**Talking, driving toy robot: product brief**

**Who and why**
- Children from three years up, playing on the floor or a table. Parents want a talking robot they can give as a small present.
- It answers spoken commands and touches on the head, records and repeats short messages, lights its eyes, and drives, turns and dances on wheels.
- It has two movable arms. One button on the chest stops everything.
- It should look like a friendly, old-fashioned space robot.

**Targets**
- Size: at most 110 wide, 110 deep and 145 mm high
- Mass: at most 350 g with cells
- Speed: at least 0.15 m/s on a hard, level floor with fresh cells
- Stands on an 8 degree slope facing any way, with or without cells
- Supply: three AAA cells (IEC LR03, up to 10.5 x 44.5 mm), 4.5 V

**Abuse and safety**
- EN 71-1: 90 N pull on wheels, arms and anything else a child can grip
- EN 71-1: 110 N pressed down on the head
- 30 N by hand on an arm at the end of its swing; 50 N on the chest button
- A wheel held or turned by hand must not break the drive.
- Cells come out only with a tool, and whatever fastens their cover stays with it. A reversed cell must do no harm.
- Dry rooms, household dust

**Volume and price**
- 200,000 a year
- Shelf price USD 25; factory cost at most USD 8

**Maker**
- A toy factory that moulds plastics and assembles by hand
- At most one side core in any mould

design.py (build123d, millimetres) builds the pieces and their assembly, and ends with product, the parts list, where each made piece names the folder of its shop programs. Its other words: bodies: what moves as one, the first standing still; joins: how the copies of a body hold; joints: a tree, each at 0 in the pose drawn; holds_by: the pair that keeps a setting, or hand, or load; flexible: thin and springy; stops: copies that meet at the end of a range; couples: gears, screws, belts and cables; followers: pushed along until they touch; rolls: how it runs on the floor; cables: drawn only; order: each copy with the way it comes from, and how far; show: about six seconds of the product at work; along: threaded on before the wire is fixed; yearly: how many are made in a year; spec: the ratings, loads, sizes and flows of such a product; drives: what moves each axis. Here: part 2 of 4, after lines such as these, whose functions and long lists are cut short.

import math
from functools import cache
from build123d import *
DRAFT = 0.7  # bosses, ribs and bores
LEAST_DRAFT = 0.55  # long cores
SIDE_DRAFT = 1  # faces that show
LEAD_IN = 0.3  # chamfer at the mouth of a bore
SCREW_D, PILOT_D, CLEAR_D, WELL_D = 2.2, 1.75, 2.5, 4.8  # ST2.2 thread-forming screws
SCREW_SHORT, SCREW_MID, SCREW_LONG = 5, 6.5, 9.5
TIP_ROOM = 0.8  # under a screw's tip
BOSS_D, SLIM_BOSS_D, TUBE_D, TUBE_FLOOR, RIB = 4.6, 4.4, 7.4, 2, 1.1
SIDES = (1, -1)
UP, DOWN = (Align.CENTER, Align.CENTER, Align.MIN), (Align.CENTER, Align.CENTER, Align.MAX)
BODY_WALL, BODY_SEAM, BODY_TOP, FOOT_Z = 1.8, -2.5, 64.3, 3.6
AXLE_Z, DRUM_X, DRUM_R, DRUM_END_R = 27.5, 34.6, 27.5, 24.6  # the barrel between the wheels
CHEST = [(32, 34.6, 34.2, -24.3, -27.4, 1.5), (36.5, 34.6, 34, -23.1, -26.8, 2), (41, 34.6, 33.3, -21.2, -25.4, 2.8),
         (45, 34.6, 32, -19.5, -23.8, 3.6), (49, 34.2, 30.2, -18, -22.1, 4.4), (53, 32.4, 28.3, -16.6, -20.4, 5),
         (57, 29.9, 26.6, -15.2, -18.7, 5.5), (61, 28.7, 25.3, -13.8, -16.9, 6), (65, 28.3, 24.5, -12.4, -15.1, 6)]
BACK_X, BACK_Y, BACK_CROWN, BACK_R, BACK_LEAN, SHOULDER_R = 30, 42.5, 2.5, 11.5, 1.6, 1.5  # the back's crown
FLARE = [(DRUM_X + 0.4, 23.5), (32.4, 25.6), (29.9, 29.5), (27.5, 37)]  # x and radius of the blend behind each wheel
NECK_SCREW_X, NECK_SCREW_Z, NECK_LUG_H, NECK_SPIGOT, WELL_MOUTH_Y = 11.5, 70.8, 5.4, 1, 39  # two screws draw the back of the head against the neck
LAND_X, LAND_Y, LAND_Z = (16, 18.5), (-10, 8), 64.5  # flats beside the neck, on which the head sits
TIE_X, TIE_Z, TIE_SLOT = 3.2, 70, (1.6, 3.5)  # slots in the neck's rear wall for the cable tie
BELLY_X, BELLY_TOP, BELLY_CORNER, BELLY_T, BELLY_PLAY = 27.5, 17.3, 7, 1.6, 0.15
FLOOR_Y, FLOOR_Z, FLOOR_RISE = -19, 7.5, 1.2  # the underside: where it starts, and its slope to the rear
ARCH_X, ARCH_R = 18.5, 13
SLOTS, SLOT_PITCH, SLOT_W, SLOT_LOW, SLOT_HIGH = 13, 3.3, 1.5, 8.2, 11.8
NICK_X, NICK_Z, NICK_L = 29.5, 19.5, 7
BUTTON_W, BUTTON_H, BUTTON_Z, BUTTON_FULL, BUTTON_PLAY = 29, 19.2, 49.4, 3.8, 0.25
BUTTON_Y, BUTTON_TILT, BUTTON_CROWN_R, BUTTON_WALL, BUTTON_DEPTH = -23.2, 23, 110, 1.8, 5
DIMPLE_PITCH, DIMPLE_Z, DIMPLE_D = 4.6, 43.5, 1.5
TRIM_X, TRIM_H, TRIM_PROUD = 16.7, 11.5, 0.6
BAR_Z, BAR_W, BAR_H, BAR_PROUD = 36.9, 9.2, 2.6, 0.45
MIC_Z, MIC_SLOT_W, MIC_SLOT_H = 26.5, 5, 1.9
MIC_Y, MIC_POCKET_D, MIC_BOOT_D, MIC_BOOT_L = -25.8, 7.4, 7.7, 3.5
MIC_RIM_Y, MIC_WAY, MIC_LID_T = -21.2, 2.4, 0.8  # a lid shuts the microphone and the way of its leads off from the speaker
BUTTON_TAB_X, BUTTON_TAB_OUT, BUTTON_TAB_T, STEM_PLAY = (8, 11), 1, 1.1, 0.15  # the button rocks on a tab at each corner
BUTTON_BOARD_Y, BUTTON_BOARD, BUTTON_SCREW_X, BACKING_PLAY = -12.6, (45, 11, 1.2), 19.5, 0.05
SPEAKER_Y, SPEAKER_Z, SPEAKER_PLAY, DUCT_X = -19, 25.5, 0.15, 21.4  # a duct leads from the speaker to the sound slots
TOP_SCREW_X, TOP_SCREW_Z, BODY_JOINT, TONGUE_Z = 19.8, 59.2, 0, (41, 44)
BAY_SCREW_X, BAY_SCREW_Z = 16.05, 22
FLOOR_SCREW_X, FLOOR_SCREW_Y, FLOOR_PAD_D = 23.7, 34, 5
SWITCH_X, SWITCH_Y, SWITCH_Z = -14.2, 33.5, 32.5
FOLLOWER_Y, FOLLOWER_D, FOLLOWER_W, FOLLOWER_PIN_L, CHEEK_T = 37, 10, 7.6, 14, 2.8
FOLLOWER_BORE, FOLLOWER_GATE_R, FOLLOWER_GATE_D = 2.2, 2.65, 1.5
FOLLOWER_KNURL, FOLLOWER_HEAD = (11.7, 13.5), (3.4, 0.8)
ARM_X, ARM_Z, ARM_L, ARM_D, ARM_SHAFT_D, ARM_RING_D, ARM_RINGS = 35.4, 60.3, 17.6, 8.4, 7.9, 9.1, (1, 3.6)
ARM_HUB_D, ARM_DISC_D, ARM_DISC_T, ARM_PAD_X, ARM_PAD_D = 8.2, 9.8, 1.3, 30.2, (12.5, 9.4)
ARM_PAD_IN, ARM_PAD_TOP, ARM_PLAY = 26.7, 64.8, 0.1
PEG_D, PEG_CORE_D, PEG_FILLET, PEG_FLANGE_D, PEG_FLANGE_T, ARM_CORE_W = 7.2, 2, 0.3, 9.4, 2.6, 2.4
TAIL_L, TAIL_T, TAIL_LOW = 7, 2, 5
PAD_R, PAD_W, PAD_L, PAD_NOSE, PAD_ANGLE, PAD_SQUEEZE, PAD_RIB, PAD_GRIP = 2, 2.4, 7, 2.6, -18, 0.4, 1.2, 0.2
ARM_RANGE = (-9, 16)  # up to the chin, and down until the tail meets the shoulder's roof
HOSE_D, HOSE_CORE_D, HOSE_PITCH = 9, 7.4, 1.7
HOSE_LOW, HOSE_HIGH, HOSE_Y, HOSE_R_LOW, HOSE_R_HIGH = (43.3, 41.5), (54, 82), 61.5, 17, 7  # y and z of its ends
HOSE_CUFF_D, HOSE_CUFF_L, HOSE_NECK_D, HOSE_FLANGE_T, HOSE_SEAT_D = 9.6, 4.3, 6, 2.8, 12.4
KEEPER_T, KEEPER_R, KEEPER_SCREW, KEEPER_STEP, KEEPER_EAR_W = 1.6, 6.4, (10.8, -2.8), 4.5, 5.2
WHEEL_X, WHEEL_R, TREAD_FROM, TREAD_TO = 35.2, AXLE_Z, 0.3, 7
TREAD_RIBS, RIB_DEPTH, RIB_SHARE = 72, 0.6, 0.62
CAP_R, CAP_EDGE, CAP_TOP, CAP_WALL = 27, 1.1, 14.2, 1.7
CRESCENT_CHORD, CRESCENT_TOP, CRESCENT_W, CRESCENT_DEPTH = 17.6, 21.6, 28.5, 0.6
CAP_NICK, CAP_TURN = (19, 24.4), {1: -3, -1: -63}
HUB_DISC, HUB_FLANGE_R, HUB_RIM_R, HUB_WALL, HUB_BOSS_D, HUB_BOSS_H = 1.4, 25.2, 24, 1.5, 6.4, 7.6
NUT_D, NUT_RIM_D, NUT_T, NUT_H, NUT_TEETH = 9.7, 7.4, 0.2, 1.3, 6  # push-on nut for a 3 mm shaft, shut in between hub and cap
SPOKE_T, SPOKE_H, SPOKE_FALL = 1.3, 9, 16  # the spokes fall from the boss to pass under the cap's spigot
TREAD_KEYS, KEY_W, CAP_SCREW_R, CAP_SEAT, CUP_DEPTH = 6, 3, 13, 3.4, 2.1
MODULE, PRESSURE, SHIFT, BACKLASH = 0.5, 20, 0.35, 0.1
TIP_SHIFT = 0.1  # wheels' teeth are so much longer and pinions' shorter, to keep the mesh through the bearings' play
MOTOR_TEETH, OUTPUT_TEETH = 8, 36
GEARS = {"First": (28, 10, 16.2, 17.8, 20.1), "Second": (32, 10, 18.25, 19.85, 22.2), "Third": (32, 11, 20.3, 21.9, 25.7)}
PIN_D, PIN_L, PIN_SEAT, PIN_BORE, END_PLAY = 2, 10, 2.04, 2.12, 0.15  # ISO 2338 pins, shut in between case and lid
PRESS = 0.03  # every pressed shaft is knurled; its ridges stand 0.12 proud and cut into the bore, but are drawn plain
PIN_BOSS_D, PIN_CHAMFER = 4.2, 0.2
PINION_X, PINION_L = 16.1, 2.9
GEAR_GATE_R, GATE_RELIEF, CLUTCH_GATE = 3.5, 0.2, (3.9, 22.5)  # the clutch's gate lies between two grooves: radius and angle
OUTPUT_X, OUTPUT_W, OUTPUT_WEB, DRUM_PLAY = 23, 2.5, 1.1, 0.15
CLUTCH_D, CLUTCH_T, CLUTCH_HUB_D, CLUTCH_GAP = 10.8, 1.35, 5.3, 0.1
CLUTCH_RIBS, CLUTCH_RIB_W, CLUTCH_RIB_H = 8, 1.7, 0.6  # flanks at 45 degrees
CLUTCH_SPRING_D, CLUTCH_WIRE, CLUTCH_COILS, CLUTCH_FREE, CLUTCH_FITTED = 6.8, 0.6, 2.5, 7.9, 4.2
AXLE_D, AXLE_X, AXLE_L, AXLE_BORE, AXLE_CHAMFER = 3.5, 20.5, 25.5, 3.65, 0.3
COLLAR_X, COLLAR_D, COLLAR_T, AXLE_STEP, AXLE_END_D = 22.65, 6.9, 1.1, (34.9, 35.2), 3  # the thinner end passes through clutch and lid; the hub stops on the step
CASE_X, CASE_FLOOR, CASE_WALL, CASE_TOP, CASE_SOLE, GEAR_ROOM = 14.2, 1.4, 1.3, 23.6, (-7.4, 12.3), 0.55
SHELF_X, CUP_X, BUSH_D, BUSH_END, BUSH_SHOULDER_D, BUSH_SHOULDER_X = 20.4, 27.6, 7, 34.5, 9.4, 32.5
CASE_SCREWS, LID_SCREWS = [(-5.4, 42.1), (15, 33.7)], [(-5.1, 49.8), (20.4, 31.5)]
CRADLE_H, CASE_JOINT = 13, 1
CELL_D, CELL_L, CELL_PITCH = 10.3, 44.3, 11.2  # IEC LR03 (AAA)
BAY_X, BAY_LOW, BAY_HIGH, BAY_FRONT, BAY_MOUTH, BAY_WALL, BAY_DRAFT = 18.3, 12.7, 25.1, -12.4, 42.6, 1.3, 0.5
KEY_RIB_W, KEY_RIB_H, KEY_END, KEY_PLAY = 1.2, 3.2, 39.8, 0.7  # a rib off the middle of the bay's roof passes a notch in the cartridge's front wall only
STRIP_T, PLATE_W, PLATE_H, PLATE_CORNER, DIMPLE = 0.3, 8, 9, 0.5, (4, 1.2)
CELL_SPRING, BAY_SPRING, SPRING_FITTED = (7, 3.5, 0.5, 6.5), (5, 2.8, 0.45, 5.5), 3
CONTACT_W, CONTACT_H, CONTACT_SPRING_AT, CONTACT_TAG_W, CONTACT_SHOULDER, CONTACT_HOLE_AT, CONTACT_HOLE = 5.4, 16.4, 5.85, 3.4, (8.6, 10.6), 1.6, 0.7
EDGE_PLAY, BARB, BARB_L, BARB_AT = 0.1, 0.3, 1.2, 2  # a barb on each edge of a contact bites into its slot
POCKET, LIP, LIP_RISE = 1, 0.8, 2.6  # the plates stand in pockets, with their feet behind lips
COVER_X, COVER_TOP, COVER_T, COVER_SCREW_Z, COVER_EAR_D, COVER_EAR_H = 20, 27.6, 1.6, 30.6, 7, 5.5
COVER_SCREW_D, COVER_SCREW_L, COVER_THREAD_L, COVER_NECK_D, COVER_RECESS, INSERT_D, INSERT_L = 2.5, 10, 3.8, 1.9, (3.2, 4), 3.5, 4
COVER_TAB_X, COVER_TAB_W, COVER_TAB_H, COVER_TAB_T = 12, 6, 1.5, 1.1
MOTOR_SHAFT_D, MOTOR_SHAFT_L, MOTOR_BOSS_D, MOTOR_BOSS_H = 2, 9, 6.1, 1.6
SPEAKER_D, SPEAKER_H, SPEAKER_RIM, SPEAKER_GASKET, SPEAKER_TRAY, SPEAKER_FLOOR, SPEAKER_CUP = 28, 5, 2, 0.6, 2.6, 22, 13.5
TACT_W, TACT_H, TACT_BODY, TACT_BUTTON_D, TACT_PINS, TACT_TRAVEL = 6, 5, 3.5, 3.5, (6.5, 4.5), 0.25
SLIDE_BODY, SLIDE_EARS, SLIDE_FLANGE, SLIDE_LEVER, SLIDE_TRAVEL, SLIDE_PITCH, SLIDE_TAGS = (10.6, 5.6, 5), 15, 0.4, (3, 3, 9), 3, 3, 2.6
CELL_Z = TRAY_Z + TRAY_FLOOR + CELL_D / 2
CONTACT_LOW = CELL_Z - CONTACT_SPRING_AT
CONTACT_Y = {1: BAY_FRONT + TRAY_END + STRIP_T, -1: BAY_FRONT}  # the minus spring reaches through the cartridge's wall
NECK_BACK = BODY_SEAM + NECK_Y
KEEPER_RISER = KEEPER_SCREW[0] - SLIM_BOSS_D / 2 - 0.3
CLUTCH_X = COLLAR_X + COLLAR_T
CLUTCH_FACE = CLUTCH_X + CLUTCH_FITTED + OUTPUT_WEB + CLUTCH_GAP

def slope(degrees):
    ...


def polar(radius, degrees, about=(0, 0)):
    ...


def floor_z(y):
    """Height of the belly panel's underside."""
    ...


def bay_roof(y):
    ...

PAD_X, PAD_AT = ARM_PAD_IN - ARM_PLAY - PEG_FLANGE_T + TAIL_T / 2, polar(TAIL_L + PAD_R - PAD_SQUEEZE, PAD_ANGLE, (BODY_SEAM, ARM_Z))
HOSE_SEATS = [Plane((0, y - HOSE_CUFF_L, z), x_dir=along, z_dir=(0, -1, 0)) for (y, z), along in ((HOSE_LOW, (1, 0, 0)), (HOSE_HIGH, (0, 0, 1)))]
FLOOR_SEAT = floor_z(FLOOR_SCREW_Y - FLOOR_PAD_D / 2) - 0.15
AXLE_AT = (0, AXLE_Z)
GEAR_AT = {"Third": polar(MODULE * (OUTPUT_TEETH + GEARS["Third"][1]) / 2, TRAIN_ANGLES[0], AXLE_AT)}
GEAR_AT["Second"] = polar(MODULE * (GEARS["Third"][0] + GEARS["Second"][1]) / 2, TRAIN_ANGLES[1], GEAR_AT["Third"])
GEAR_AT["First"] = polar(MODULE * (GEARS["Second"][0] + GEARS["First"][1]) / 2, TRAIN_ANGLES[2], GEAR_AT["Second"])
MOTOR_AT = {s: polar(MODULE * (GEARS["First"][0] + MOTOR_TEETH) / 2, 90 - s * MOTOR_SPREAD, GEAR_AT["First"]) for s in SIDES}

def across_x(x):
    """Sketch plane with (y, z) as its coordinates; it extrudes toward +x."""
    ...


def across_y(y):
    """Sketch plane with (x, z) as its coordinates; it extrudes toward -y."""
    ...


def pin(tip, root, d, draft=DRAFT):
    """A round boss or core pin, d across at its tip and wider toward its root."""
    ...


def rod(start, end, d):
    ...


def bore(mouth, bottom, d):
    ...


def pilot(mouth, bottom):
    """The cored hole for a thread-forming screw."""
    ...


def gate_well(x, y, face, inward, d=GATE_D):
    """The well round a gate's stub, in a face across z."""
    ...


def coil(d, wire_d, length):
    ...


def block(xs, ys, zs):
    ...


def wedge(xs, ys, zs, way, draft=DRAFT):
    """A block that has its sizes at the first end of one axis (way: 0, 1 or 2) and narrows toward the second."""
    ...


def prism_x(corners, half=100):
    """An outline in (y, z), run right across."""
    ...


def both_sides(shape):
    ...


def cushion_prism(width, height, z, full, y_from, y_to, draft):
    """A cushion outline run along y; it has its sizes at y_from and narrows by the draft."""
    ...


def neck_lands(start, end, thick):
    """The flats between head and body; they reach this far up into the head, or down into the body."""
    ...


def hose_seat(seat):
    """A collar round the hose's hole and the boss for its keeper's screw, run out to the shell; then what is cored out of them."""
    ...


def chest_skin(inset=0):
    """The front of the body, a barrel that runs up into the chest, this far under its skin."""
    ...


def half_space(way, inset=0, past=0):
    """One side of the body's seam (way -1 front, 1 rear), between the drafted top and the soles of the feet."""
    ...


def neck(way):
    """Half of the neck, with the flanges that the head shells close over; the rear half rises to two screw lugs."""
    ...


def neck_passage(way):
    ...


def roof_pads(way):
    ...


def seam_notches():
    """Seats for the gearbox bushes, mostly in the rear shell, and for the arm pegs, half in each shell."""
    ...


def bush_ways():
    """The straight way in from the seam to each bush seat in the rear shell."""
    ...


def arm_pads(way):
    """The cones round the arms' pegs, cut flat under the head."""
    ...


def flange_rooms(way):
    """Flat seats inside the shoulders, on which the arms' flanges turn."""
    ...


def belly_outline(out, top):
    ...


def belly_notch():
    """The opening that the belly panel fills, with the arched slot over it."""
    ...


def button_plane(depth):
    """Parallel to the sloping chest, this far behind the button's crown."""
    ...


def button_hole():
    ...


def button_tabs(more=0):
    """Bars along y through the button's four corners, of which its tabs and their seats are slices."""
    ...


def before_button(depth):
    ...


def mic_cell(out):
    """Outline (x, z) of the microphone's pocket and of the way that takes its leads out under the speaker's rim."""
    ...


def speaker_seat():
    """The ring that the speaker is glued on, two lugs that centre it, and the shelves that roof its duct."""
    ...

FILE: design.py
def make_body_front():
    inside = chest_skin(BODY_WALL / 2)
    with BuildPart() as shell:
        add(chest_skin())
        add(half_space(-1), mode=Mode.INTERSECT)
        fillet(shell.faces().sort_by(Axis.Z)[-1].edges().filter_by(lambda e: e.center().Y < BODY_SEAM - 0.5), SHOULDER_R)
        # Trims beside the button and the bar under it
        with BuildSketch(across_y(-17), mode=Mode.PRIVATE) as trims:
            with Locations((0, BUTTON_Z - 0.6)):
                RectangleRounded(2 * TRIM_X, TRIM_H, 2.2)
        add(extrude(trims.sketch, 15, taper=2, mode=Mode.PRIVATE) & (chest_skin(-TRIM_PROUD) - inside))
        with BuildSketch(across_y(CHEST[1][4] + 1)):
            with Locations((0, BAR_Z)):
                SlotOverall(BAR_W + 0.3, BAR_H + 0.3)
        extrude(amount=1 + BAR_PROUD, taper=8)
        add([neck(-1), *arm_pads(-1), *neck_lands(LAND_Y[0], BODY_SEAM, -1)])
        add(chest_skin(BODY_WALL) & half_space(-1, BODY_WALL, 1), mode=Mode.SUBTRACT)
        add(flange_rooms(-1), mode=Mode.SUBTRACT)
        # Screw bosses, the seats of the button and the speaker, and the microphone's pocket
        posts = [pin((TOP_SCREW_X, BODY_JOINT, TOP_SCREW_Z), (TOP_SCREW_X, -22, TOP_SCREW_Z), BOSS_D),
                 pin((BAY_SCREW_X, BAY_FRONT - BAY_WALL, BAY_SCREW_Z), (BAY_SCREW_X, -30, BAY_SCREW_Z), SLIM_BOSS_D, LEAST_DRAFT),
                 pin((BUTTON_SCREW_X, BUTTON_BOARD_Y, BUTTON_Z), (BUTTON_SCREW_X, -25, BUTTON_Z), BOSS_D),
                 wedge((TOP_SCREW_X - 1.2, TOP_SCREW_X + 1.2), (-22, BODY_SEAM), (TOP_SCREW_Z, BODY_TOP - 1), 1)]
        seats = [bar & before_button(BUTTON_DEPTH - BUTTON_TAB_T) for bar in button_tabs(0.5)]
        pocket = extrude(across_y(MIC_RIM_Y) * mic_cell(RIB), 8, taper=-DRAFT, mode=Mode.PRIVATE)
        add([solid & inside for solid in [*(p for post in posts for p in both_sides(post)), *seats, *roof_pads(-1), speaker_seat(), pocket]])
        add(both_sides(pin((TOP_SCREW_X, BODY_JOINT, TOP_SCREW_Z), (TOP_SCREW_X, BODY_SEAM, TOP_SCREW_Z), BOSS_D)))
        for s in SIDES:
            add([pilot((s * TOP_SCREW_X, BODY_JOINT, TOP_SCREW_Z), (s * TOP_SCREW_X, -13.5, TOP_SCREW_Z)),
                 pilot((s * BAY_SCREW_X, BAY_FRONT - BAY_WALL, BAY_SCREW_Z), (s * BAY_SCREW_X, -24, BAY_SCREW_Z)),
                 pilot((s * BUTTON_SCREW_X, BUTTON_BOARD_Y, BUTTON_Z), (s * BUTTON_SCREW_X, BUTTON_BOARD_Y + BUTTON_BOARD[2] - SCREW_MID - 0.6, BUTTON_Z))], mode=Mode.SUBTRACT)
        add(pin((0, MIC_Y, MIC_Z), (0, SPEAKER_Y + 1, MIC_Z), MIC_POCKET_D - 0.05), mode=Mode.SUBTRACT)
        add(extrude(across_y(SPEAKER_Y) * mic_cell(0), SPEAKER_Y - MIC_Y - 0.7, taper=DRAFT, mode=Mode.PRIVATE), mode=Mode.SUBTRACT)
        with BuildSketch(across_y(MIC_Y + 0.5)):
            with Locations((0, MIC_Z)):
                SlotOverall(MIC_SLOT_W, MIC_SLOT_H)
        extrude(amount=5, mode=Mode.SUBTRACT)
        # A shallow nick beside each wheel
        with BuildSketch(across_y(-20), mode=Mode.PRIVATE) as nicks:
            with Locations((NICK_X, NICK_Z), (-NICK_X, NICK_Z)):
                Ellipse(0.7, NICK_L / 2)
        add(extrude(nicks.sketch, 10, mode=Mode.PRIVATE) - chest_skin(0.35), mode=Mode.SUBTRACT)
        add([button_hole(), belly_notch(), neck_passage(-1), *seam_notches()], mode=Mode.SUBTRACT)
    return shell.part


def mic_lid_circles():
    """Centre and radius of the lid's two ends: over the pocket, and over the leads' way."""
    small = MIC_WAY / 2 + RIB
    return [((0, MIC_Z), MIC_POCKET_D / 2 + RIB), ((small + SPEAKER_RIM + 0.2 - SPEAKER_D / 2, MIC_Z), small)]


def make_mic_lid():
    """It lies on z = 0, with the body's height as its y."""
    with BuildPart() as lid:
        extrude(belt_round(mic_lid_circles()), MIC_LID_T, dir=(0, 0, 1))
    return lid.part


def back_outline(inset):
    """The plan of the back, at the level of the feet."""
    edge = BACK_Y - BACK_CROWN - inset
    at_front, at_corner = (BACK_X - inset - (y - BODY_SEAM) * slope(SIDE_DRAFT) for y in (BODY_SEAM - 6, edge))
    with BuildSketch() as plan:
        with BuildLine():
            Polyline((-at_corner, edge), (-at_front, BODY_SEAM - 6), (at_front, BODY_SEAM - 6), (at_corner, edge))
            ThreePointArc((at_corner, edge), (0, BACK_Y - inset), (-at_corner, edge))
        make_face()
        fillet(plan.vertices().sort_by(Axis.Y)[-2:], BACK_R - inset)
    return plan.sketch


def above_floor(lift):
    return prism_x([(-40, floor_z(-40) + lift), (70, floor_z(70) + lift), (70, 90), (-40, 90)])


@cache
def back_skin(inset=0):
    """The rear of the body, with the blend and foot behind each wheel, this far under its skin."""
    past = 1 if inset else 0
    with BuildPart() as back:
        add(Pos(0, 0, FLOOR_Z) * extrude(back_outline(inset), BODY_TOP, taper=BACK_LEAN, mode=Mode.PRIVATE))
        add(half_space(1, inset, past), mode=Mode.INTERSECT)
        if not inset:
            fillet(back.faces().sort_by(Axis.Z)[-1].edges().filter_by(lambda e: e.center().Y > 0), SHOULDER_R)
        with BuildPart(mode=Mode.PRIVATE) as blend:
            with BuildSketch(Plane.XY.offset(AXLE_Z)):
                with BuildLine():
                    curve = Spline(*[(x - inset * (1 if k != 1 else 0.8), r - inset * (0.5, 0.8, 0.4, 0.2)[k]) for k, (x, r) in enumerate(FLARE)])
                    Polyline(curve @ 1, (20, (curve @ 1).Y), (20, 0), ((curve @ 0).X, 0), curve @ 0)
                make_face()
            revolve(axis=Axis((0, 0, AXLE_Z), (1, 0, 0)))
        add(both_sides((blend.part & half_space(1, inset + 0.3, past)).solid()))
        add(above_floor(BELLY_T + inset), mode=Mode.INTERSECT)
        foot = rod((BELLY_X, 0, AXLE_Z), (DRUM_X + 0.4 - inset, 0, AXLE_Z), 2 * (DRUM_END_R - inset))
        beside_belly = wedge((BELLY_X + BELLY_PLAY + inset, 50), (BODY_SEAM - 2, 30), (0, 13.5), 1)
        add(both_sides((foot & beside_belly & half_space(1, inset, past)).solid()))
        with BuildSketch():  # draft on the flanks
            Polygon(*[(s * (DRUM_X - inset - (y - BODY_SEAM) * slope(SIDE_DRAFT)), y) for s, y in ((1, -10), (1, 60), (-1, 60), (-1, -10))], align=None)
        extrude(amount=80, mode=Mode.INTERSECT)
    return back.part


def bay(out=0, start=None, end=BAY_MOUTH + 6):
    """The room for the cartridge, or the tunnel this far outside it."""
    ends = []
    for y in (BAY_FRONT - out if start is None else start, end):
        more = out + (y - BAY_FRONT) * slope(BAY_DRAFT)
        x, low, high = BAY_X + more, BAY_LOW - more - out / 4, BAY_HIGH + more
        ends.append(Wire.make_polygon([(u, y, v) for u, v in [(-x, low), (x, low), (x, high), (-x, high)]]))
    return Solid.make_loft(ends, ruled=True)


def key_rib():
    """It runs along the bay's roof, over the gap between two cells."""
    half = KEY_RIB_W / 2 + (KEY_END - BAY_FRONT) * slope(BAY_DRAFT) / 2 + 0.1
    return wedge((CELL_PITCH / 2 - half, CELL_PITCH / 2 + half), (BAY_FRONT - 0.5, KEY_END), (BAY_HIGH - KEY_RIB_H, BAY_HIGH + BAY_WALL - 0.1), 1, BAY_DRAFT)


def body_wells(d=WELL_D, floor=BODY_JOINT + TUBE_FLOOR):
    return both_sides(pin((TOP_SCREW_X, floor, TOP_SCREW_Z), (TOP_SCREW_X, 50, TOP_SCREW_Z), d, LEAST_DRAFT))


def contact_windows():
    """Openings in the bay's roof, through which its contacts go in with their springs free, and in its front wall, behind the lips that hold them."""
    half, edge, windows = CONTACT_W / 2 + BARB + 0.2, CONTACT_W / 2 + EDGE_PLAY, []
    for side, y in CONTACT_Y.items():
        x = side * CELL_PITCH
        windows.append(block((x - half, x + half), (BAY_FRONT - 3, y + STRIP_T + BAY_SPRING[3] + 0.7), (BAY_HIGH, BAY_HIGH + 3)))
        windows += [block((x + s * (edge - RIB), x + s * edge), (BAY_FRONT - 3, y + STRIP_T), (CONTACT_LOW, CONTACT_LOW + LIP_RISE)) for s in SIDES]
    return windows


def contact_seat(side):
    """A ledge, two ribs and two lips round the foot of a bay contact, and the pad behind it."""
    x, y, edge = side * CELL_PITCH, CONTACT_Y[side], CONTACT_W / 2 + EDGE_PLAY
    with BuildPart() as seat:
        add(block((x - edge - RIB, x + edge + RIB), (BAY_FRONT - 0.5, y + POCKET), (BAY_LOW - 0.5, CELL_Z)))
        add(block((x - edge, x + edge), (BAY_FRONT - 0.5, y), (BAY_LOW, CELL_Z + BAY_SPRING[0] / 2)))
        add(block((x - edge, x + edge), (y, 0), (CONTACT_LOW + LIP_RISE, BAY_HIGH)), mode=Mode.SUBTRACT)
        add(block((x - edge + RIB, x + edge - RIB), (y, 0), (CONTACT_LOW, BAY_HIGH)), mode=Mode.SUBTRACT)
    return seat.part.solid()


def floor_screw_pilots():
    z = floor_z(FLOOR_SCREW_Y)
    return both_sides(pilot((FLOOR_SCREW_X, FLOOR_SCREW_Y, z + BELLY_T - 0.05), (FLOOR_SCREW_X, FLOOR_SCREW_Y, z + SCREW_MID + TIP_ROOM)))


def make_body_rear():
    inside, (seat, seat_cores) = back_skin(BODY_WALL / 2), hose_seat(HOSE_SEATS[0])
    box_x, tongue_x, insert_end = COVER_X + 1.7, DRUM_X - BODY_WALL - 1.45, BAY_MOUTH - INSERT_L - 1.2
    pad_y, pad_z = PAD_AT
    with BuildPart() as shell:
        add(back_skin())
        # Battery box, with a rim at each side of the cover and a pad for its screw
        add(wedge((-box_x, box_x), (36, BAY_MOUTH + COVER_T), (0, COVER_TOP + 0.1), 1) & above_floor(BELLY_T))
        add(block((-COVER_X - 0.2, COVER_X + 0.2), (BAY_MOUTH, 50), (0, 40)), mode=Mode.SUBTRACT)
        add(pin((0, BAY_MOUTH, COVER_SCREW_Z), (0, 41, COVER_SCREW_Z), COVER_EAR_D + 0.4, 3))
        add([neck(1), *arm_pads(1), *neck_lands(BODY_SEAM, LAND_Y[1], -1)])
        add(back_skin(BODY_WALL), mode=Mode.SUBTRACT)
        add(flange_rooms(1), mode=Mode.SUBTRACT)
        # Bay, screw wells and bosses
        add(bay(BAY_WALL, end=BODY_SEAM))
        floor_top = floor_z(FLOOR_SCREW_Y) + SCREW_MID + TIP_ROOM + 1.2
        inner = [bay(BAY_WALL), *body_wells(TUBE_D, BODY_JOINT - 1), *roof_pads(1),
                 *both_sides(wedge((TOP_SCREW_X - 3.2, TOP_SCREW_X + 3.2), (50, BODY_JOINT - 1), (TOP_SCREW_Z - 0.5, BODY_TOP + 2), 1, LEAST_DRAFT)),
                 *both_sides(wedge((FLOOR_SCREW_X - 2.3, FLOOR_SCREW_X + 2.3), (44, FLOOR_SCREW_Y - 2.3), (5, floor_top), 1)),
                 *both_sides(wedge((tongue_x, DRUM_X), (BODY_SEAM, 26), TONGUE_Z, 1, -DRAFT)),
                 *both_sides(wedge((TOP_SCREW_X, 30), (44, pad_y - PAD_R + PAD_NOSE), (pad_z - PAD_RIB / 2 - 0.35, pad_z + PAD_RIB / 2 + 0.35), 1, LEAST_DRAFT)),
                 pin((0, insert_end - 1.1, COVER_SCREW_Z), (0, 44, COVER_SCREW_Z), 2 * INSERT_D),
                 wedge((-2, 2), (44, insert_end - 1.1), (BAY_HIGH + 0.5, COVER_SCREW_Z), 1), *seat,
                 *(pin((SWITCH_X + s * SLIDE_EARS / 2, SWITCH_Y, SWITCH_Z), (SWITCH_X + s * SLIDE_EARS / 2, 44, SWITCH_Z), SLIM_BOSS_D) for s in SIDES)]
        add([solid & inside for solid in inner])
        add([bay(), *body_wells(), *seat_cores], mode=Mode.SUBTRACT)
        add([key_rib(), *(contact_seat(s) for s in SIDES)])
        add(contact_windows(), mode=Mode.SUBTRACT)
        for s in SIDES:
            add([bore((s * TOP_SCREW_X, BODY_JOINT - 1, TOP_SCREW_Z), (s * TOP_SCREW_X, BODY_JOINT, TOP_SCREW_Z), BOSS_D + 0.25),
                 rod((s * TOP_SCREW_X, BODY_JOINT - 1, TOP_SCREW_Z), (s * TOP_SCREW_X, BODY_JOINT + 3, TOP_SCREW_Z), CLEAR_D),
                 rod((s * BAY_SCREW_X, BAY_FRONT - 2, BAY_SCREW_Z), (s * BAY_SCREW_X, BAY_FRONT + 1, BAY_SCREW_Z), CLEAR_D),
                 pilot((s * NECK_SCREW_X, NECK_BACK + NECK_SPIGOT, NECK_SCREW_Z), (s * NECK_SCREW_X, BODY_SEAM, NECK_SCREW_Z)),
                 pilot((SWITCH_X + s * SLIDE_EARS / 2, SWITCH_Y, SWITCH_Z), (SWITCH_X + s * SLIDE_EARS / 2, SWITCH_Y + SCREW_SHORT + 0.3, SWITCH_Z))], mode=Mode.SUBTRACT)
            # Tongues that line the shells up
            add(wedge((s * (DRUM_X - BODY_WALL - 0.15), s * tongue_x), (BODY_SEAM, BODY_SEAM - 2), TONGUE_Z, 1, 2))
        with BuildSketch(across_y(46)):
            with Locations((SWITCH_X, SWITCH_Z)):
                RectangleRounded(SLIDE_LEVER[0] + SLIDE_TRAVEL + 1, SLIDE_LEVER[1] + 1, 0.6)
        extrude(amount=9, mode=Mode.SUBTRACT)
        with BuildSketch(across_y(NECK_BACK + 1)):
            with Locations((TIE_X, TIE_Z), (-TIE_X, TIE_Z)):
                RectangleRounded(*TIE_SLOT, 0.4)
        extrude(amount=BODY_WALL + 2, mode=Mode.SUBTRACT)
        mouth = (0, BAY_MOUTH, COVER_SCREW_Z)  # the insert is melted in, and stops on a step
        add([rod(mouth, (0, BAY_MOUTH - INSERT_L, COVER_SCREW_Z), INSERT_D), rod(mouth, (0, insert_end, COVER_SCREW_Z), COVER_SCREW_D + 0.4)], mode=Mode.SUBTRACT)
        add([neck_passage(1), *seam_notches(), *bush_ways(), *floor_screw_pilots()], mode=Mode.SUBTRACT)
    return shell.part


def barrel(inset, half=BELLY_X):
    """The drum between the wheels, this far under its skin."""
    with BuildPart() as drum:
        with BuildSketch(Plane.XY.offset(AXLE_Z)):
            with BuildLine():
                end = DRUM_END_R - inset
                ThreePointArc((-DRUM_X, end), (0, DRUM_R - inset), (DRUM_X, end))
                Polyline((DRUM_X, end), (DRUM_X, 0), (-DRUM_X, 0), (-DRUM_X, end))
            make_face()
            Rectangle(2 * half, 80, mode=Mode.INTERSECT)
        revolve(axis=Axis((0, 0, AXLE_Z), (1, 0, 0)))
    return drum.part.solid().rotate(Axis((0, 0, AXLE_Z), (1, 0, 0)), 90)


def under_arch(lift):
    """The clear space under the belly, up to this far above its underside."""
    with BuildPart() as arch:
        with BuildSketch(Plane((0, -40, floor_z(-40)), x_dir=(1, 0, 0), z_dir=(0, -1, -slope(FLOOR_RISE)))) as section:
            with Locations((0, lift)):
                Rectangle(2 * (ARCH_X + ARCH_R + lift), 30, align=(Align.CENTER, Align.MAX))
            fillet(section.vertices().group_by(Axis.Y)[-1], ARCH_R + lift)
        extrude(amount=-110)
    return arch.part.solid()


def belly_tabs():
    """Tabs that lie on the inside of the front shell's feet and carry the panel's front."""
    skin = lambda outer, reach: ((barrel(outer, 33) - barrel(BODY_WALL + 1.6, 33)) & block((BELLY_X - 4, reach), (-16.3, -11.5), (0, 20))) - under_arch(BELLY_T / 2)
    return [*both_sides(skin(BODY_WALL + 0.3, BELLY_X + 3).solid()), *both_sides(skin(1, BELLY_X).solid())]


def follower_bore():
    """The pin's plain end slips into the right cheek, and its knurl is pressed into the left one up to the head."""
    axis, reach = (FOLLOWER_Y, FOLLOWER_D / 2), FOLLOWER_PIN_L / 2 + 1
    return rod((-reach, *axis), (0, *axis), PIN_SEAT).fuse(rod((0, *axis), (reach, *axis), PIN_D - PRESS))


def sound_duct():
    """A rear wall, notched for the speaker's rim, and two end walls: with the chest's shelves they shut the sound slots off from the inside."""
    rear, top = SPEAKER_Y + 0.1, BELLY_TOP + BELLY_PLAY
    with BuildPart() as duct:
        add(wedge((-DUCT_X - RIB - 0.2, DUCT_X + RIB + 0.2), (rear - 0.1, rear + RIB + 0.15), (FLOOR_Z, top + RIB), 2, LEAST_DRAFT))
        add(both_sides(wedge((DUCT_X - 0.1, DUCT_X + RIB + 0.15), (-30, rear + 0.5), (FLOOR_Z, BELLY_TOP), 2, LEAST_DRAFT)))
        add(rod((0, -30, SPEAKER_Z), (0, 0, SPEAKER_Z), SPEAKER_D + 2 * SPEAKER_PLAY), mode=Mode.SUBTRACT)
    return duct.part & (barrel(BELLY_T / 2) - under_arch(BELLY_T / 2))


def make_belly_panel():
    gap = FOLLOWER_W / 2 + 0.3
    with BuildPart() as panel:
        add(barrel(0))
        add(under_arch(0), mode=Mode.SUBTRACT)
        add(extrude(across_y(40) * belly_outline(0, BELLY_TOP), 80, mode=Mode.PRIVATE), mode=Mode.INTERSECT)
        add(above_floor(BELLY_T) & block((-40, 40), (-4, 50), (0, 40)), mode=Mode.SUBTRACT)
        # Floor under the back
        with BuildSketch(mode=Mode.PRIVATE) as plan:
            add(back_outline(0))
            Rectangle(2 * BELLY_X, 120, mode=Mode.INTERSECT)
            with Locations((0, BAY_MOUTH + COVER_T + 1.3)):
                RectangleRounded(2 * COVER_X + 3.2, 12, 1.5, align=(Align.CENTER, Align.MAX))
        add((extrude(plan.sketch, 20, mode=Mode.PRIVATE) & above_floor(0)) - above_floor(BELLY_T))
        add(barrel(BELLY_T, 30) - under_arch(BELLY_T), mode=Mode.SUBTRACT)
        add(belly_tabs())
        with BuildSketch():  # sound slots
            for k in range(SLOTS):
                x = (k - (SLOTS - 1) / 2) * SLOT_PITCH
                radius = DRUM_R - (DRUM_R - DRUM_END_R) * (x / DRUM_X) ** 2
                near, far = (-math.sqrt(radius ** 2 - (AXLE_Z - z) ** 2) for z in (SLOT_LOW, SLOT_HIGH))
                with Locations((x, (near + far) / 2)):
                    SlotOverall(near - far + 0.4, SLOT_W, rotation=90)
        extrude(amount=BELLY_TOP, mode=Mode.SUBTRACT)
        add(sound_duct())
        # Cheeks of the follower, screw pads and slots for the cover's tabs
        for s in SIDES:
            with BuildSketch(across_x(s * gap), mode=Mode.PRIVATE) as cheek:
                with Locations((FOLLOWER_Y, FOLLOWER_D / 2)):
                    Circle(2.9)
                Polygon((FOLLOWER_Y - 2.8, 4.3), (FOLLOWER_Y + 2.8, 4.3), (FOLLOWER_Y + 5, 9.5), (FOLLOWER_Y - 5, 9.5), align=None)
            add(extrude(cheek.sketch, s * (CHEEK_T + 0.2), mode=Mode.PRIVATE) & wedge((s * gap, s * (gap + CHEEK_T + 0.1)), (20, 50), (9.6, 0), 2))
            add(rod((s * FLOOR_SCREW_X, FLOOR_SCREW_Y, FLOOR_SEAT), (s * FLOOR_SCREW_X, FLOOR_SCREW_Y, FLOOR_SEAT + 1), FLOOR_PAD_D))
        with BuildSketch():
            with Locations((0, FOLLOWER_Y)):
                Rectangle(2 * gap, FOLLOWER_D - 0.6)
            with Locations((FLOOR_SCREW_X, FLOOR_SCREW_Y), (-FLOOR_SCREW_X, FLOOR_SCREW_Y)):
                Circle(CLEAR_D / 2)
            with Locations(*[(s * COVER_TAB_X, BAY_MOUTH + COVER_TAB_T / 2) for s in SIDES]):
                Rectangle(COVER_TAB_W + 0.4, COVER_TAB_T + 0.2)
        extrude(amount=BELLY_TOP, mode=Mode.SUBTRACT)
        add(follower_bore(), mode=Mode.SUBTRACT)
    return panel.part


def button_dome(depth):
    plane = button_plane(BUTTON_CROWN_R)
    return Solid.make_sphere(BUTTON_CROWN_R - depth, Plane(plane.origin, x_dir=-plane.z_dir, z_dir=plane.y_dir))


def button_hollow(wall):
    return cushion_prism(BUTTON_W - 2 * wall, BUTTON_H - 2 * wall, BUTTON_Z, BUTTON_FULL, -12, -30, DRAFT) & button_dome(wall + 0.2)


def make_chest_button():
    """Pressed off its middle, it rocks on the far tabs; the switch is its stop."""
    stem_end, skirt = BUTTON_BOARD_Y - TACT_H - STEM_PLAY, before_button(BUTTON_DEPTH)
    with BuildPart() as button:
        add(cushion_prism(BUTTON_W, BUTTON_H, BUTTON_Z, BUTTON_FULL, -12, -30, DRAFT))
        add(button_dome(0), mode=Mode.INTERSECT)
        fillet(button.faces().filter_by(GeomType.SPHERE).edges(), 0.7)
        add([bar - before_button(BUTTON_DEPTH - BUTTON_TAB_T) for bar in button_tabs()])
        add(skirt, mode=Mode.INTERSECT)
        add(button_hollow(BUTTON_WALL), mode=Mode.SUBTRACT)
        add(pin((0, stem_end, BUTTON_Z), (0, BUTTON_Y + 1, BUTTON_Z), 2.2))
        for k in (-1, 0, 1):
            at = button_plane(-0.2).from_local_coords((k * DIMPLE_PITCH, (DIMPLE_Z - BUTTON_Z) / math.cos(math.radians(BUTTON_TILT))))
            with Locations(at):
                Sphere(DIMPLE_D * 0.6, mode=Mode.SUBTRACT)
    return button.part


def under_roof(turn, gap):
    """All of an arm that stays this far under the shoulder's roof when the arm is turned so far."""
    return block((-20, 0), (-20, 20), (-20, BODY_TOP - BODY_WALL - ARM_Z - gap)).rotate(Axis.X, -turn - math.copysign(SIDE_DRAFT, turn))


def peg_core(start):
    return pin((ARM_PAD_X + ARM_PLAY - ARM_X, 0, 0), (start, 0, 0), PEG_CORE_D - 0.1, LEAST_DRAFT)


def make_arm_left():
    """The pivot is the x axis, the arm's own axis lies at x = 0 and points to -y."""
    hub_x, flange_x, r = ARM_PAD_X + ARM_PLAY - ARM_X, ARM_PAD_IN - ARM_PLAY - ARM_X, ARM_D / 2
    end_x = flange_x - PEG_FLANGE_T
    with BuildPart() as arm:
        with BuildSketch():  # shaft, a ball at each end, and two rings
            with Locations((0, -ARM_L / 2)):
                Rectangle(ARM_SHAFT_D, ARM_L)
            with Locations((0, 0), (0, -ARM_L)):
                Circle(r)
            Rectangle(ARM_D, ARM_RINGS[-1], align=(Align.CENTER, Align.MAX))
            with Locations(*[(ARM_RING_D / 2 - 1.2, -at) for at in ARM_RINGS]):
                Circle(1.2)
            split(bisect_by=Plane.YZ)
        revolve(axis=Axis.Y)
        # Shoulder disc
        with BuildSketch() as pivot:
            for start, end, d in ((end_x, flange_x, PEG_FLANGE_D), (flange_x, hub_x, PEG_D), (hub_x, hub_x + ARM_DISC_T, ARM_DISC_D), (hub_x, -1, ARM_HUB_D)):
                with Locations((start, 0)):
                    Rectangle(end - start, d / 2, align=(Align.MIN, Align.MIN))
            fillet(pivot.vertices().filter_by_position(Axis.Y, PEG_D / 2 - 0.01, PEG_D / 2 + 0.01).sort_by(Axis.X)[-1], PEG_FILLET)
        revolve(axis=Axis.X)
        # The flange's tail is the stop that keeps the arm off the tread, and its arc rubs on the friction pad
        add(rod((end_x, 0, 0), (end_x + TAIL_T, 0, 0), 2 * TAIL_L) & block((end_x, 0), (0, TAIL_L), (-TAIL_LOW, r)))
        add(block((end_x, flange_x), (-10, 10), (0, 10)) - (under_roof(ARM_RANGE[0], 0.35) & under_roof(ARM_RANGE[1], 0.02)), mode=Mode.SUBTRACT)
        add(peg_core(end_x), mode=Mode.SUBTRACT)
        with BuildSketch(Plane.XY.offset(r - 2.2)):  # cored from below
            with Locations((0, -ARM_L / 2)):
                SlotCenterToCenter(ARM_L, ARM_CORE_W, rotation=90)
            with Locations((hub_x / 2 + 1.6, 0)):
                SlotCenterToCenter(-hub_x - 3.2, ARM_CORE_W)
        extrude(amount=-ARM_D, taper=-SIDE_DRAFT, mode=Mode.SUBTRACT)
    return arm.part


def make_arm_right():
    return mirror(make_arm_left(), Plane.YZ)


def make_friction_pad():
    """The middle of its nose is the z axis, and its legs point to +x."""
    with BuildPart() as pad:
        with BuildSketch():
            Circle(PAD_R)
            Rectangle(PAD_L - PAD_R, 2 * PAD_R, align=(Align.MIN, Align.CENTER))
            with Locations((PAD_NOSE - PAD_R, 0)):
                Rectangle(PAD_L, PAD_RIB - PAD_GRIP, align=(Align.MIN, Align.CENTER), mode=Mode.SUBTRACT)
        extrude(amount=PAD_W / 2, both=True)
    return pad.part


def hose_path():
    (y0, z0), (y1, z1) = HOSE_LOW, HOSE_HIGH
    with BuildLine(Plane.YZ) as path:
        start = Line((y0, z0), (HOSE_Y - HOSE_R_LOW, z0))
        low = JernArc(start @ 1, (1, 0), HOSE_R_LOW, 90)
        rise = Line(low @ 1, (HOSE_Y, z1 - HOSE_R_HIGH))
        high = JernArc(rise @ 1, (0, 1), HOSE_R_HIGH, 90)
        Line(high @ 1, (y1, z1))
    return path.wire()


def make_hose():
    path = hose_path()
    count = round(path.length / HOSE_PITCH)
    with BuildPart() as hose:
        with BuildSketch(Plane(path @ 0, z_dir=path % 0)):
            Circle(HOSE_CORE_D / 2)
        sweep(path=path)
        with BuildPart(mode=Mode.PRIVATE) as rib:
            with BuildSketch(Plane.XZ):
                Polygon((0, -0.45), (HOSE_CORE_D / 2 - 0.2, -0.45), (HOSE_D / 2, -0.25), (HOSE_D / 2, 0.25), (HOSE_CORE_D / 2 - 0.2, 0.45), (0, 0.45), align=None)
            revolve(axis=Axis.Z)
        add([Plane(path @ (t := (k + 0.5) / count), x_dir=(1, 0, 0), z_dir=path % t) * rib.part.solid() for k in range(count)])
        for seat in HOSE_SEATS:  # cuff, neck and flange of each end
            with BuildSketch(Plane(seat.origin, x_dir=seat.x_dir, z_dir=-seat.y_dir)):
                cuff, neck_r, tip = HOSE_CUFF_D / 2, HOSE_NECK_D / 2, KEEPER_T + HOSE_FLANGE_T
                Polygon((0, -HOSE_CUFF_L), (cuff, -HOSE_CUFF_L), (cuff, 0), (neck_r, 0), (neck_r, KEEPER_T), (cuff, KEEPER_T),
                        (cuff, tip - 2 * LEAD_IN), (cuff - 2 * LEAD_IN, tip), (0, tip), align=None)
            revolve(axis=Axis(seat.origin, seat.z_dir))
    return hose.part


def make_hose_keeper():
    """A fork that lies on z = 0 and opens to -y, with a raised ear for its screw."""
    x, y = KEEPER_SCREW
    riser, ys = KEEPER_RISER, (y - KEEPER_EAR_W / 2, y + KEEPER_EAR_W / 2)
    with BuildPart() as keeper:
        with BuildSketch() as fork:
            with BuildLine():
                Polyline((-KEEPER_R, 0), (-KEEPER_R, ys[0]), (riser, ys[0]), (riser, 0), (KEEPER_R, 0))
                ThreePointArc((KEEPER_R, 0), (0, KEEPER_R), (-KEEPER_R, 0))
            make_face()
            with Locations((0, -KEEPER_R)):
                SlotCenterToCenter(2 * KEEPER_R, HOSE_NECK_D + 0.1, rotation=90, mode=Mode.SUBTRACT)
            chamfer(fork.vertices().group_by(Axis.Y)[0].filter_by_position(Axis.X, -HOSE_NECK_D, HOSE_NECK_D), 2 * LEAD_IN)
        extrude(amount=KEEPER_T)
        add(wedge((riser - KEEPER_T, riser + 1), ys, (KEEPER_T, KEEPER_STEP + KEEPER_T), 2))
        add(wedge((riser, riser + 5), (-10, 10), (0, KEEPER_STEP), 2), mode=Mode.SUBTRACT)
        with BuildSketch(Plane.XY.offset(KEEPER_STEP)):
            with Locations((x, y)):
                Circle(KEEPER_EAR_W / 2 - 0.1)
                Rectangle(x - riser + 0.5, KEEPER_EAR_W - 0.2, align=(Align.MAX, Align.CENTER))
                Circle(CLEAR_D / 2, mode=Mode.SUBTRACT)
        extrude(amount=KEEPER_T)
    return keeper.part


def make_follower():
    with BuildPart() as roller:
        with BuildSketch(Plane.XZ):
            with BuildLine():
                r, w = FOLLOWER_D / 2, FOLLOWER_W / 2
                ThreePointArc((r - 0.9, -w), (r, 0), (r - 0.9, w))
                Polyline((r - 0.9, w), (FOLLOWER_BORE / 2, w), (FOLLOWER_BORE / 2, -w), (r - 0.9, -w))
            make_face()
        revolve(axis=Axis.Z)
        add(gate_well(FOLLOWER_GATE_R, 0, w, -1, FOLLOWER_GATE_D), mode=Mode.SUBTRACT)
    return roller.part


def follower_pin_profile():
    """Radius and length, from the plain end."""
    r, head, top = PIN_D / 2, FOLLOWER_HEAD[0] / 2, FOLLOWER_PIN_L + FOLLOWER_HEAD[1]
    return [(0, 0), (r - PIN_CHAMFER, 0), (r, PIN_CHAMFER), (r, FOLLOWER_PIN_L), (head, FOLLOWER_PIN_L), (head, top - PIN_CHAMFER), (head - PIN_CHAMFER, top), (0, top)]


def make_follower_pin():
    """Knurled under its head."""
    with BuildPart() as steel:
        with BuildSketch(Plane.XZ):
            Polygon(*follower_pin_profile(), align=None)
        revolve(axis=Axis.Z)
    return steel.part


# ================================================================ Wheels
def key_slots(width):
    with BuildSketch() as keys:
        with PolarLocations(HUB_RIM_R - HUB_WALL / 2, TREAD_KEYS, 30):
            Rectangle(HUB_WALL + 1, width)
    return keys.sketch

def make_wheel_hub():
    with BuildPart() as hub:
        Cylinder(HUB_FLANGE_R, HUB_DISC, align=UP)
        add(pin((0, 0, TREAD_TO), (0, 0, HUB_DISC), 2 * HUB_RIM_R - 0.15))
        add(pin((0, 0, HUB_DISC), (0, 0, TREAD_TO), 2 * (HUB_RIM_R - HUB_WALL) - 0.15), mode=Mode.SUBTRACT)
        for face in key_slots(KEY_W).faces():
            extrude(Pos(0, 0, HUB_DISC) * face, TREAD_TO, taper=-DRAFT, mode=Mode.SUBTRACT)
        add(pin((0, 0, HUB_BOSS_H), (0, 0, 0), HUB_BOSS_D - 0.2))
        add(rod((0, 0, DRUM_X + 0.3 - WHEEL_X), (0, 0, 0), HUB_BOSS_D))
        spoke = wedge((2, HUB_RIM_R - 1), (-SPOKE_T / 2, SPOKE_T / 2), (HUB_DISC - 0.2, SPOKE_H), 2)
        spoke &= Solid.make_cone(HUB_RIM_R + SPOKE_FALL, HUB_BOSS_D / 2, SPOKE_H)
        add([spoke.rotate(Axis.Z, 60 * k) for k in range(6)])
        add(rod((0, 0, HUB_BOSS_H), (0, 0, SPOKE_H), NUT_D + 0.3), mode=Mode.SUBTRACT)  # the nut's seat
        for y in (CAP_SCREW_R, -CAP_SCREW_R):  # sunk seats for the cap's screws
            add(pin((0, y, CAP_SEAT), (0, y, 0), TUBE_D))
            add(pin((0, y, CUP_DEPTH), (0, y, 0), WELL_D), mode=Mode.SUBTRACT)
            add(rod((0, y, 0), (0, y, CAP_SEAT), CLEAR_D), mode=Mode.SUBTRACT)
        add(rod((0, 0, -1), (0, 0, HUB_BOSS_H), AXLE_END_D - PRESS), mode=Mode.SUBTRACT)
        chamfer(hub.faces().sort_by(Axis.Z)[0].inner_wires()[0].edges(), LEAD_IN)
    return hub.part


def tread_outline(less):
    pitch, points = 360 / TREAD_RIBS, []
    top, root = pitch * RIB_SHARE / 2 - math.degrees(less / WHEEL_R), pitch * (1 + RIB_SHARE) / 4 + 0.1
    for k in range(TREAD_RIBS):
        for radius, turn in ((WHEEL_R - RIB_DEPTH, -root), (WHEEL_R, -top), (WHEEL_R, top), (WHEEL_R - RIB_DEPTH, root)):
            points.append(polar(radius - less - 0.01, k * pitch + turn))
    return points


def make_tread():
    with BuildPart() as tread:
        for z in (TREAD_FROM, TREAD_TO):
            with BuildSketch(Plane.XY.offset(z)):
                Polygon(*tread_outline((z - TREAD_FROM) * slope(LEAST_DRAFT)), align=None)
        loft(ruled=True)
        # The bore fits the hub's rim and flange; lugs key it
        add(pin((0, 0, TREAD_TO), (0, 0, HUB_DISC), 2 * HUB_RIM_R - 0.15), mode=Mode.SUBTRACT)
        add(rod((0, 0, 0), (0, 0, HUB_DISC), 2 * HUB_FLANGE_R + 0.1), mode=Mode.SUBTRACT)
        with PolarLocations(HUB_RIM_R - 0.2, TREAD_KEYS, 30):
            with Locations((0, 0, (HUB_DISC + TREAD_TO) / 2)):
                add(wedge((-1, 1), (-KEY_W / 2 + 0.03, KEY_W / 2 - 0.03), ((HUB_DISC - TREAD_TO) / 2, (TREAD_TO - HUB_DISC) / 2), 2))
    return tread.part


def cap_dome(inset, base):
    with BuildPart() as dome:
        with BuildSketch(Plane.XZ):
            with BuildLine():
                rim = (CAP_R - 0.2 - inset * 0.45, TREAD_TO + CAP_EDGE - inset * 0.9)
                TangentArc((0, CAP_TOP - inset), rim, tangent=(1, 0))
                Polyline(rim, (rim[0] + 0.2, base), (0, base), (0, CAP_TOP - inset))
            make_face()
        revolve(axis=Axis.Z)
    return dome.part.solid()


def make_wheel_cap():
    spigot = HUB_RIM_R - HUB_WALL - 0.2
    with BuildPart() as cap:
        add(cap_dome(0, TREAD_TO))
        fillet(cap.edges().filter_by(GeomType.CIRCLE).filter_by_position(Axis.Z, TREAD_TO + 0.5, TREAD_TO + 2), 1)
        add(pin((0, 0, TREAD_TO - 1.8), (0, 0, TREAD_TO), 2 * spigot - 0.1))
        chamfer(cap.faces().sort_by(Axis.Z)[0].edges(), LEAD_IN)
        add(cap_dome(CAP_WALL, 0) & pin((0, 0, CAP_TOP), (0, 0, 0), 2 * (spigot - 1.4)), mode=Mode.SUBTRACT)
        for y in (CAP_SCREW_R, -CAP_SCREW_R):  # screw bosses
            add(pin((0, y, CAP_SEAT), (0, y, CAP_TOP), SLIM_BOSS_D) & cap_dome(CAP_WALL / 2, 0))
            add(pilot((0, y, CAP_SEAT), (0, y, CAP_TOP - 3.5)), mode=Mode.SUBTRACT)
        rim, top = (0, 0, HUB_BOSS_H + NUT_T), (0, 0, CAP_TOP - CAP_WALL / 2)  # a ring backs the nut while the axle is pushed through it
        add(pin(rim, top, NUT_D - 0.1) - pin(top, rim, NUT_RIM_D - 0.1))
        with BuildSketch(Plane.XY.offset(TREAD_TO), mode=Mode.PRIVATE) as marks:  # the sunk crescent, and a nick opposite
            with BuildLine():
                Line((-CRESCENT_W / 2, CRESCENT_CHORD), (CRESCENT_W / 2, CRESCENT_CHORD))
                ThreePointArc((CRESCENT_W / 2, CRESCENT_CHORD), (0, CRESCENT_TOP), (-CRESCENT_W / 2, CRESCENT_CHORD))
            make_face()
            fillet(marks.vertices(), 0.35)
            with Locations((0, -sum(CAP_NICK) / 2)):
                SlotOverall(CAP_NICK[1] - CAP_NICK[0], 0.8, rotation=90)
        add(extrude(marks.sketch, 10, dir=(0, 0, 1), mode=Mode.PRIVATE) - cap_dome(CRESCENT_DEPTH, 0), mode=Mode.SUBTRACT)
    return cap.part


# ================================================================ Gearbox
def gear_outline(teeth, shift):
    """Involute teeth, the first on +x. Pinions are shifted out and wheels in, so the centres stay."""
    pitch_r, pressure = MODULE * teeth / 2, math.radians(PRESSURE)
    base_r, root_r = pitch_r * math.cos(pressure), pitch_r - MODULE * (1.25 - shift)
    tip_r = pitch_r + MODULE * (1 + shift - math.copysign(TIP_SHIFT, shift))
    involute = lambda a: math.tan(a) - a
    thick = MODULE * (math.pi / 2 + 2 * shift * math.tan(pressure)) - BACKLASH / 2
    half = lambda r: math.degrees(thick / (2 * pitch_r) + involute(pressure) - involute(math.acos(min(base_r / r, 1))))
    start = max(base_r, root_r)
    radii = [start, start + 0.42 * (tip_r - start), tip_r]
    edges = []
    for k in range(teeth):
        at = 360 * k / teeth
        rise, fall = [polar(r, at - half(r)) for r in radii], [polar(r, at + half(r)) for r in radii[::-1]]
        feet = polar(root_r, at - half(start)), polar(root_r, at + half(start)), polar(root_r, at + 360 / teeth - half(start))
        edges += [Edge.make_three_point_arc(*rise), Edge.make_line(rise[-1], fall[0]), Edge.make_three_point_arc(*fall), Edge.make_line(*feet[1:])]
        if start > root_r:
            edges += [Edge.make_line(feet[0], rise[0]), Edge.make_line(fall[-1], feet[1])]
    return Face(Wire(edges))


def compound_gear(name):
    wheel, pinion, low, high, end = GEARS[name]
    with BuildPart() as gear:
        extrude(gear_outline(wheel, -SHIFT), high - low, dir=(0, 0, 1))
        extrude(gear_outline(pinion, SHIFT), end - low, dir=(0, 0, 1))
        add([bore((0, 0, 0), (0, 0, end - low), PIN_BORE), gate_well(GEAR_GATE_R, 0, 0, 1)], mode=Mode.SUBTRACT)
    return gear.part


def make_first_gear():
    return compound_gear("First")


def make_second_gear():
    return compound_gear("Second")


def make_third_gear():
    return compound_gear("Third")


def make_motor_pinion():
    with BuildPart() as pinion:
        extrude(gear_outline(MOTOR_TEETH, SHIFT), PINION_L, dir=(0, 0, 1))
        Hole((MOTOR_SHAFT_D - PRESS) / 2)
    return pinion.part


def clutch_ribs(z, height):
    """Radial ribs that stand on z; the clutch's grooves have the same flanks."""
    base, top = CLUTCH_RIB_W / 2, CLUTCH_RIB_W / 2 - height
    rib = prism_x([(-base, z), (base, z), (top, z + height), (-top, z + height)]) & block((CLUTCH_HUB_D / 2 - 0.3, CLUTCH_D), (-5, 5), (0, 20))
    return [rib.solid().rotate(Axis.Z, 360 * k / CLUTCH_RIBS) for k in range(CLUTCH_RIBS)]


def spring_room(mouth, wall=0):
    return pin((0, 0, CLUTCH_X + CLUTCH_FITTED - OUTPUT_X + wall), (0, 0, mouth), COLLAR_D + DRUM_PLAY - 0.1 + 2 * wall, LEAST_DRAFT)


def make_output_gear():
    """It slides on the axle's collar and the clutch's hub; the spring lies in its drum."""
    face = CLUTCH_FACE - CLUTCH_GAP - OUTPUT_X
    with BuildPart() as gear:
        extrude(gear_outline(OUTPUT_TEETH, -SHIFT), OUTPUT_W, dir=(0, 0, 1))
        add(pin((0, 0, face), (0, 0, OUTPUT_W), CLUTCH_D))
        add([rib & rod((0, 0, 0), (0, 0, 10), CLUTCH_D - 0.4) for rib in clutch_ribs(face, CLUTCH_RIB_H)])
        add(spring_room(0), mode=Mode.SUBTRACT)
        Hole(CLUTCH_HUB_D / 2 + 0.1)
    return gear.part


def make_clutch():
    """It is pressed on until its hub meets the axle's collar, which sets the spring."""
    face = CLUTCH_FACE - CLUTCH_X
    with BuildPart() as clutch:
        with Locations((0, 0, face)):
            Cylinder(CLUTCH_D / 2, CLUTCH_T, align=UP)
        add(clutch_ribs(face - CLUTCH_GAP, CLUTCH_RIB_H + CLUTCH_GAP), mode=Mode.SUBTRACT)
        add(pin((0, 0, 0), (0, 0, face + CLUTCH_T), CLUTCH_HUB_D - 0.1, LEAST_DRAFT))
        add([bore((0, 0, 0), (0, 0, face + CLUTCH_T), AXLE_D - PRESS), gate_well(*polar(*CLUTCH_GATE), face + CLUTCH_T, -1)], mode=Mode.SUBTRACT)
    return clutch.part


def make_clutch_spring():
    return coil(CLUTCH_SPRING_D, CLUTCH_WIRE, CLUTCH_FITTED)


def axle_profile():
    """Radius and length, from the inner end: stub, collar, the clutch's seat, the journal and the wheel's seat."""
    r, collar, end, edge = AXLE_D / 2, COLLAR_D / 2, AXLE_END_D / 2, AXLE_CHAMFER
    low, high, step, stepped = (x - AXLE_X for x in (COLLAR_X, CLUTCH_X, *AXLE_STEP))
    return [(0, 0), (r - edge, 0), (r, edge), (r, low), (collar - 0.2, low), (collar, low + 0.2), (collar, high - 0.1), (collar - 0.1, high), (r, high),
            (r, step), (end, stepped), (end, AXLE_L - edge), (end - edge, AXLE_L), (0, AXLE_L)]


def make_half_axle():
    """Knurled where the clutch and the wheel hub sit."""
    with BuildPart() as axle:
        with BuildSketch(Plane.XZ):
            Polygon(*axle_profile(), align=None)
        revolve(axis=Axis.Z)
    return axle.part


def belt_round(circles):
    """The outline of a taut band round circles ((x, y), radius), given anticlockwise."""
    ways = []
    for (a, ra), (b, rb) in zip(circles, circles[1:] + circles[:1]):
        ways.append(math.degrees(math.atan2(b[1] - a[1], b[0] - a[0]) - math.acos((ra - rb) / math.dist(a, b))))
    edges = []
    for k, (centre, r) in enumerate(circles):
        after, r_after = circles[(k + 1) % len(circles)]
        turn = (ways[k] - ways[k - 1]) % 360
        edges.append(Edge.make_three_point_arc(*(polar(r, ways[k - 1] + turn * f, centre) for f in (0, 0.5, 1))))
        edges.append(Edge.make_line(polar(r, ways[k], centre), polar(r_after, ways[k], after)))
    return Face(Wire(edges))


def tip_room(teeth, room=GEAR_ROOM):
    return MODULE * (teeth / 2 + 1 - SHIFT + TIP_SHIFT) + room


def chamber(out, low=None):
    """Outline (y, z) of the room for the gear train, grown by out; low also takes in the output gear."""
    first, second, third = [(GEAR_AT[n], tip_room(GEARS[n][0]) + out) for n in GEARS]
    rear, front = [(MOTOR_AT[s], MOTOR_BOSS_D / 2 + 0.4 + out) for s in SIDES]
    sole = [((y, bay_roof(y) + CASE_WALL + 1.5), 1.5 + out) for y in CASE_SOLE]  # it lies on the bay's roof, which takes the drive's reaction
    under = [(AXLE_AT, tip_room(OUTPUT_TEETH) + out)] if low else sole
    return belt_round([*under, second, rear, first, front, third])


def slab_x(outline, x0, x1, taper=0):
    """An outline (y, z) from x0 to x1; it narrows toward x1 by the taper."""
    plane = across_x(x0)
    if not taper:
        return Solid.extrude(plane * outline(0), (x1 - x0, 0, 0))
    return Solid.make_loft([(plane * outline(0)).outer_wire(), (across_x(x1) * outline(-abs(x1 - x0) * slope(taper))).outer_wire()], ruled=True)


def case_room(out=0):
    """The gear chamber, from its floor up to the lid; beside the battery bay its floor is a shelf."""
    deep = slab_x(lambda e: chamber(out + e), CASE_TOP, CASE_X + CASE_FLOOR - out, DRAFT)
    return deep.fuse(slab_x(lambda e: chamber(out - 0.02 + e, low=True), CASE_TOP, SHELF_X + CASE_FLOOR - out, DRAFT))


def over_cradle(x=0):
    """All that lies above the motor plate's lower edge, outward of x."""
    return block((x, 60), (-60, 80), (MOTOR_AT[1][1] - CRADLE_H / 2 - 0.4, 100))


def case_wells(more=0):
    return [pin((CASE_JOINT + TUBE_FLOOR - more, *at), (CASE_X + CASE_FLOOR, *at), WELL_D - 0.3 + more) for at in CASE_SCREWS]
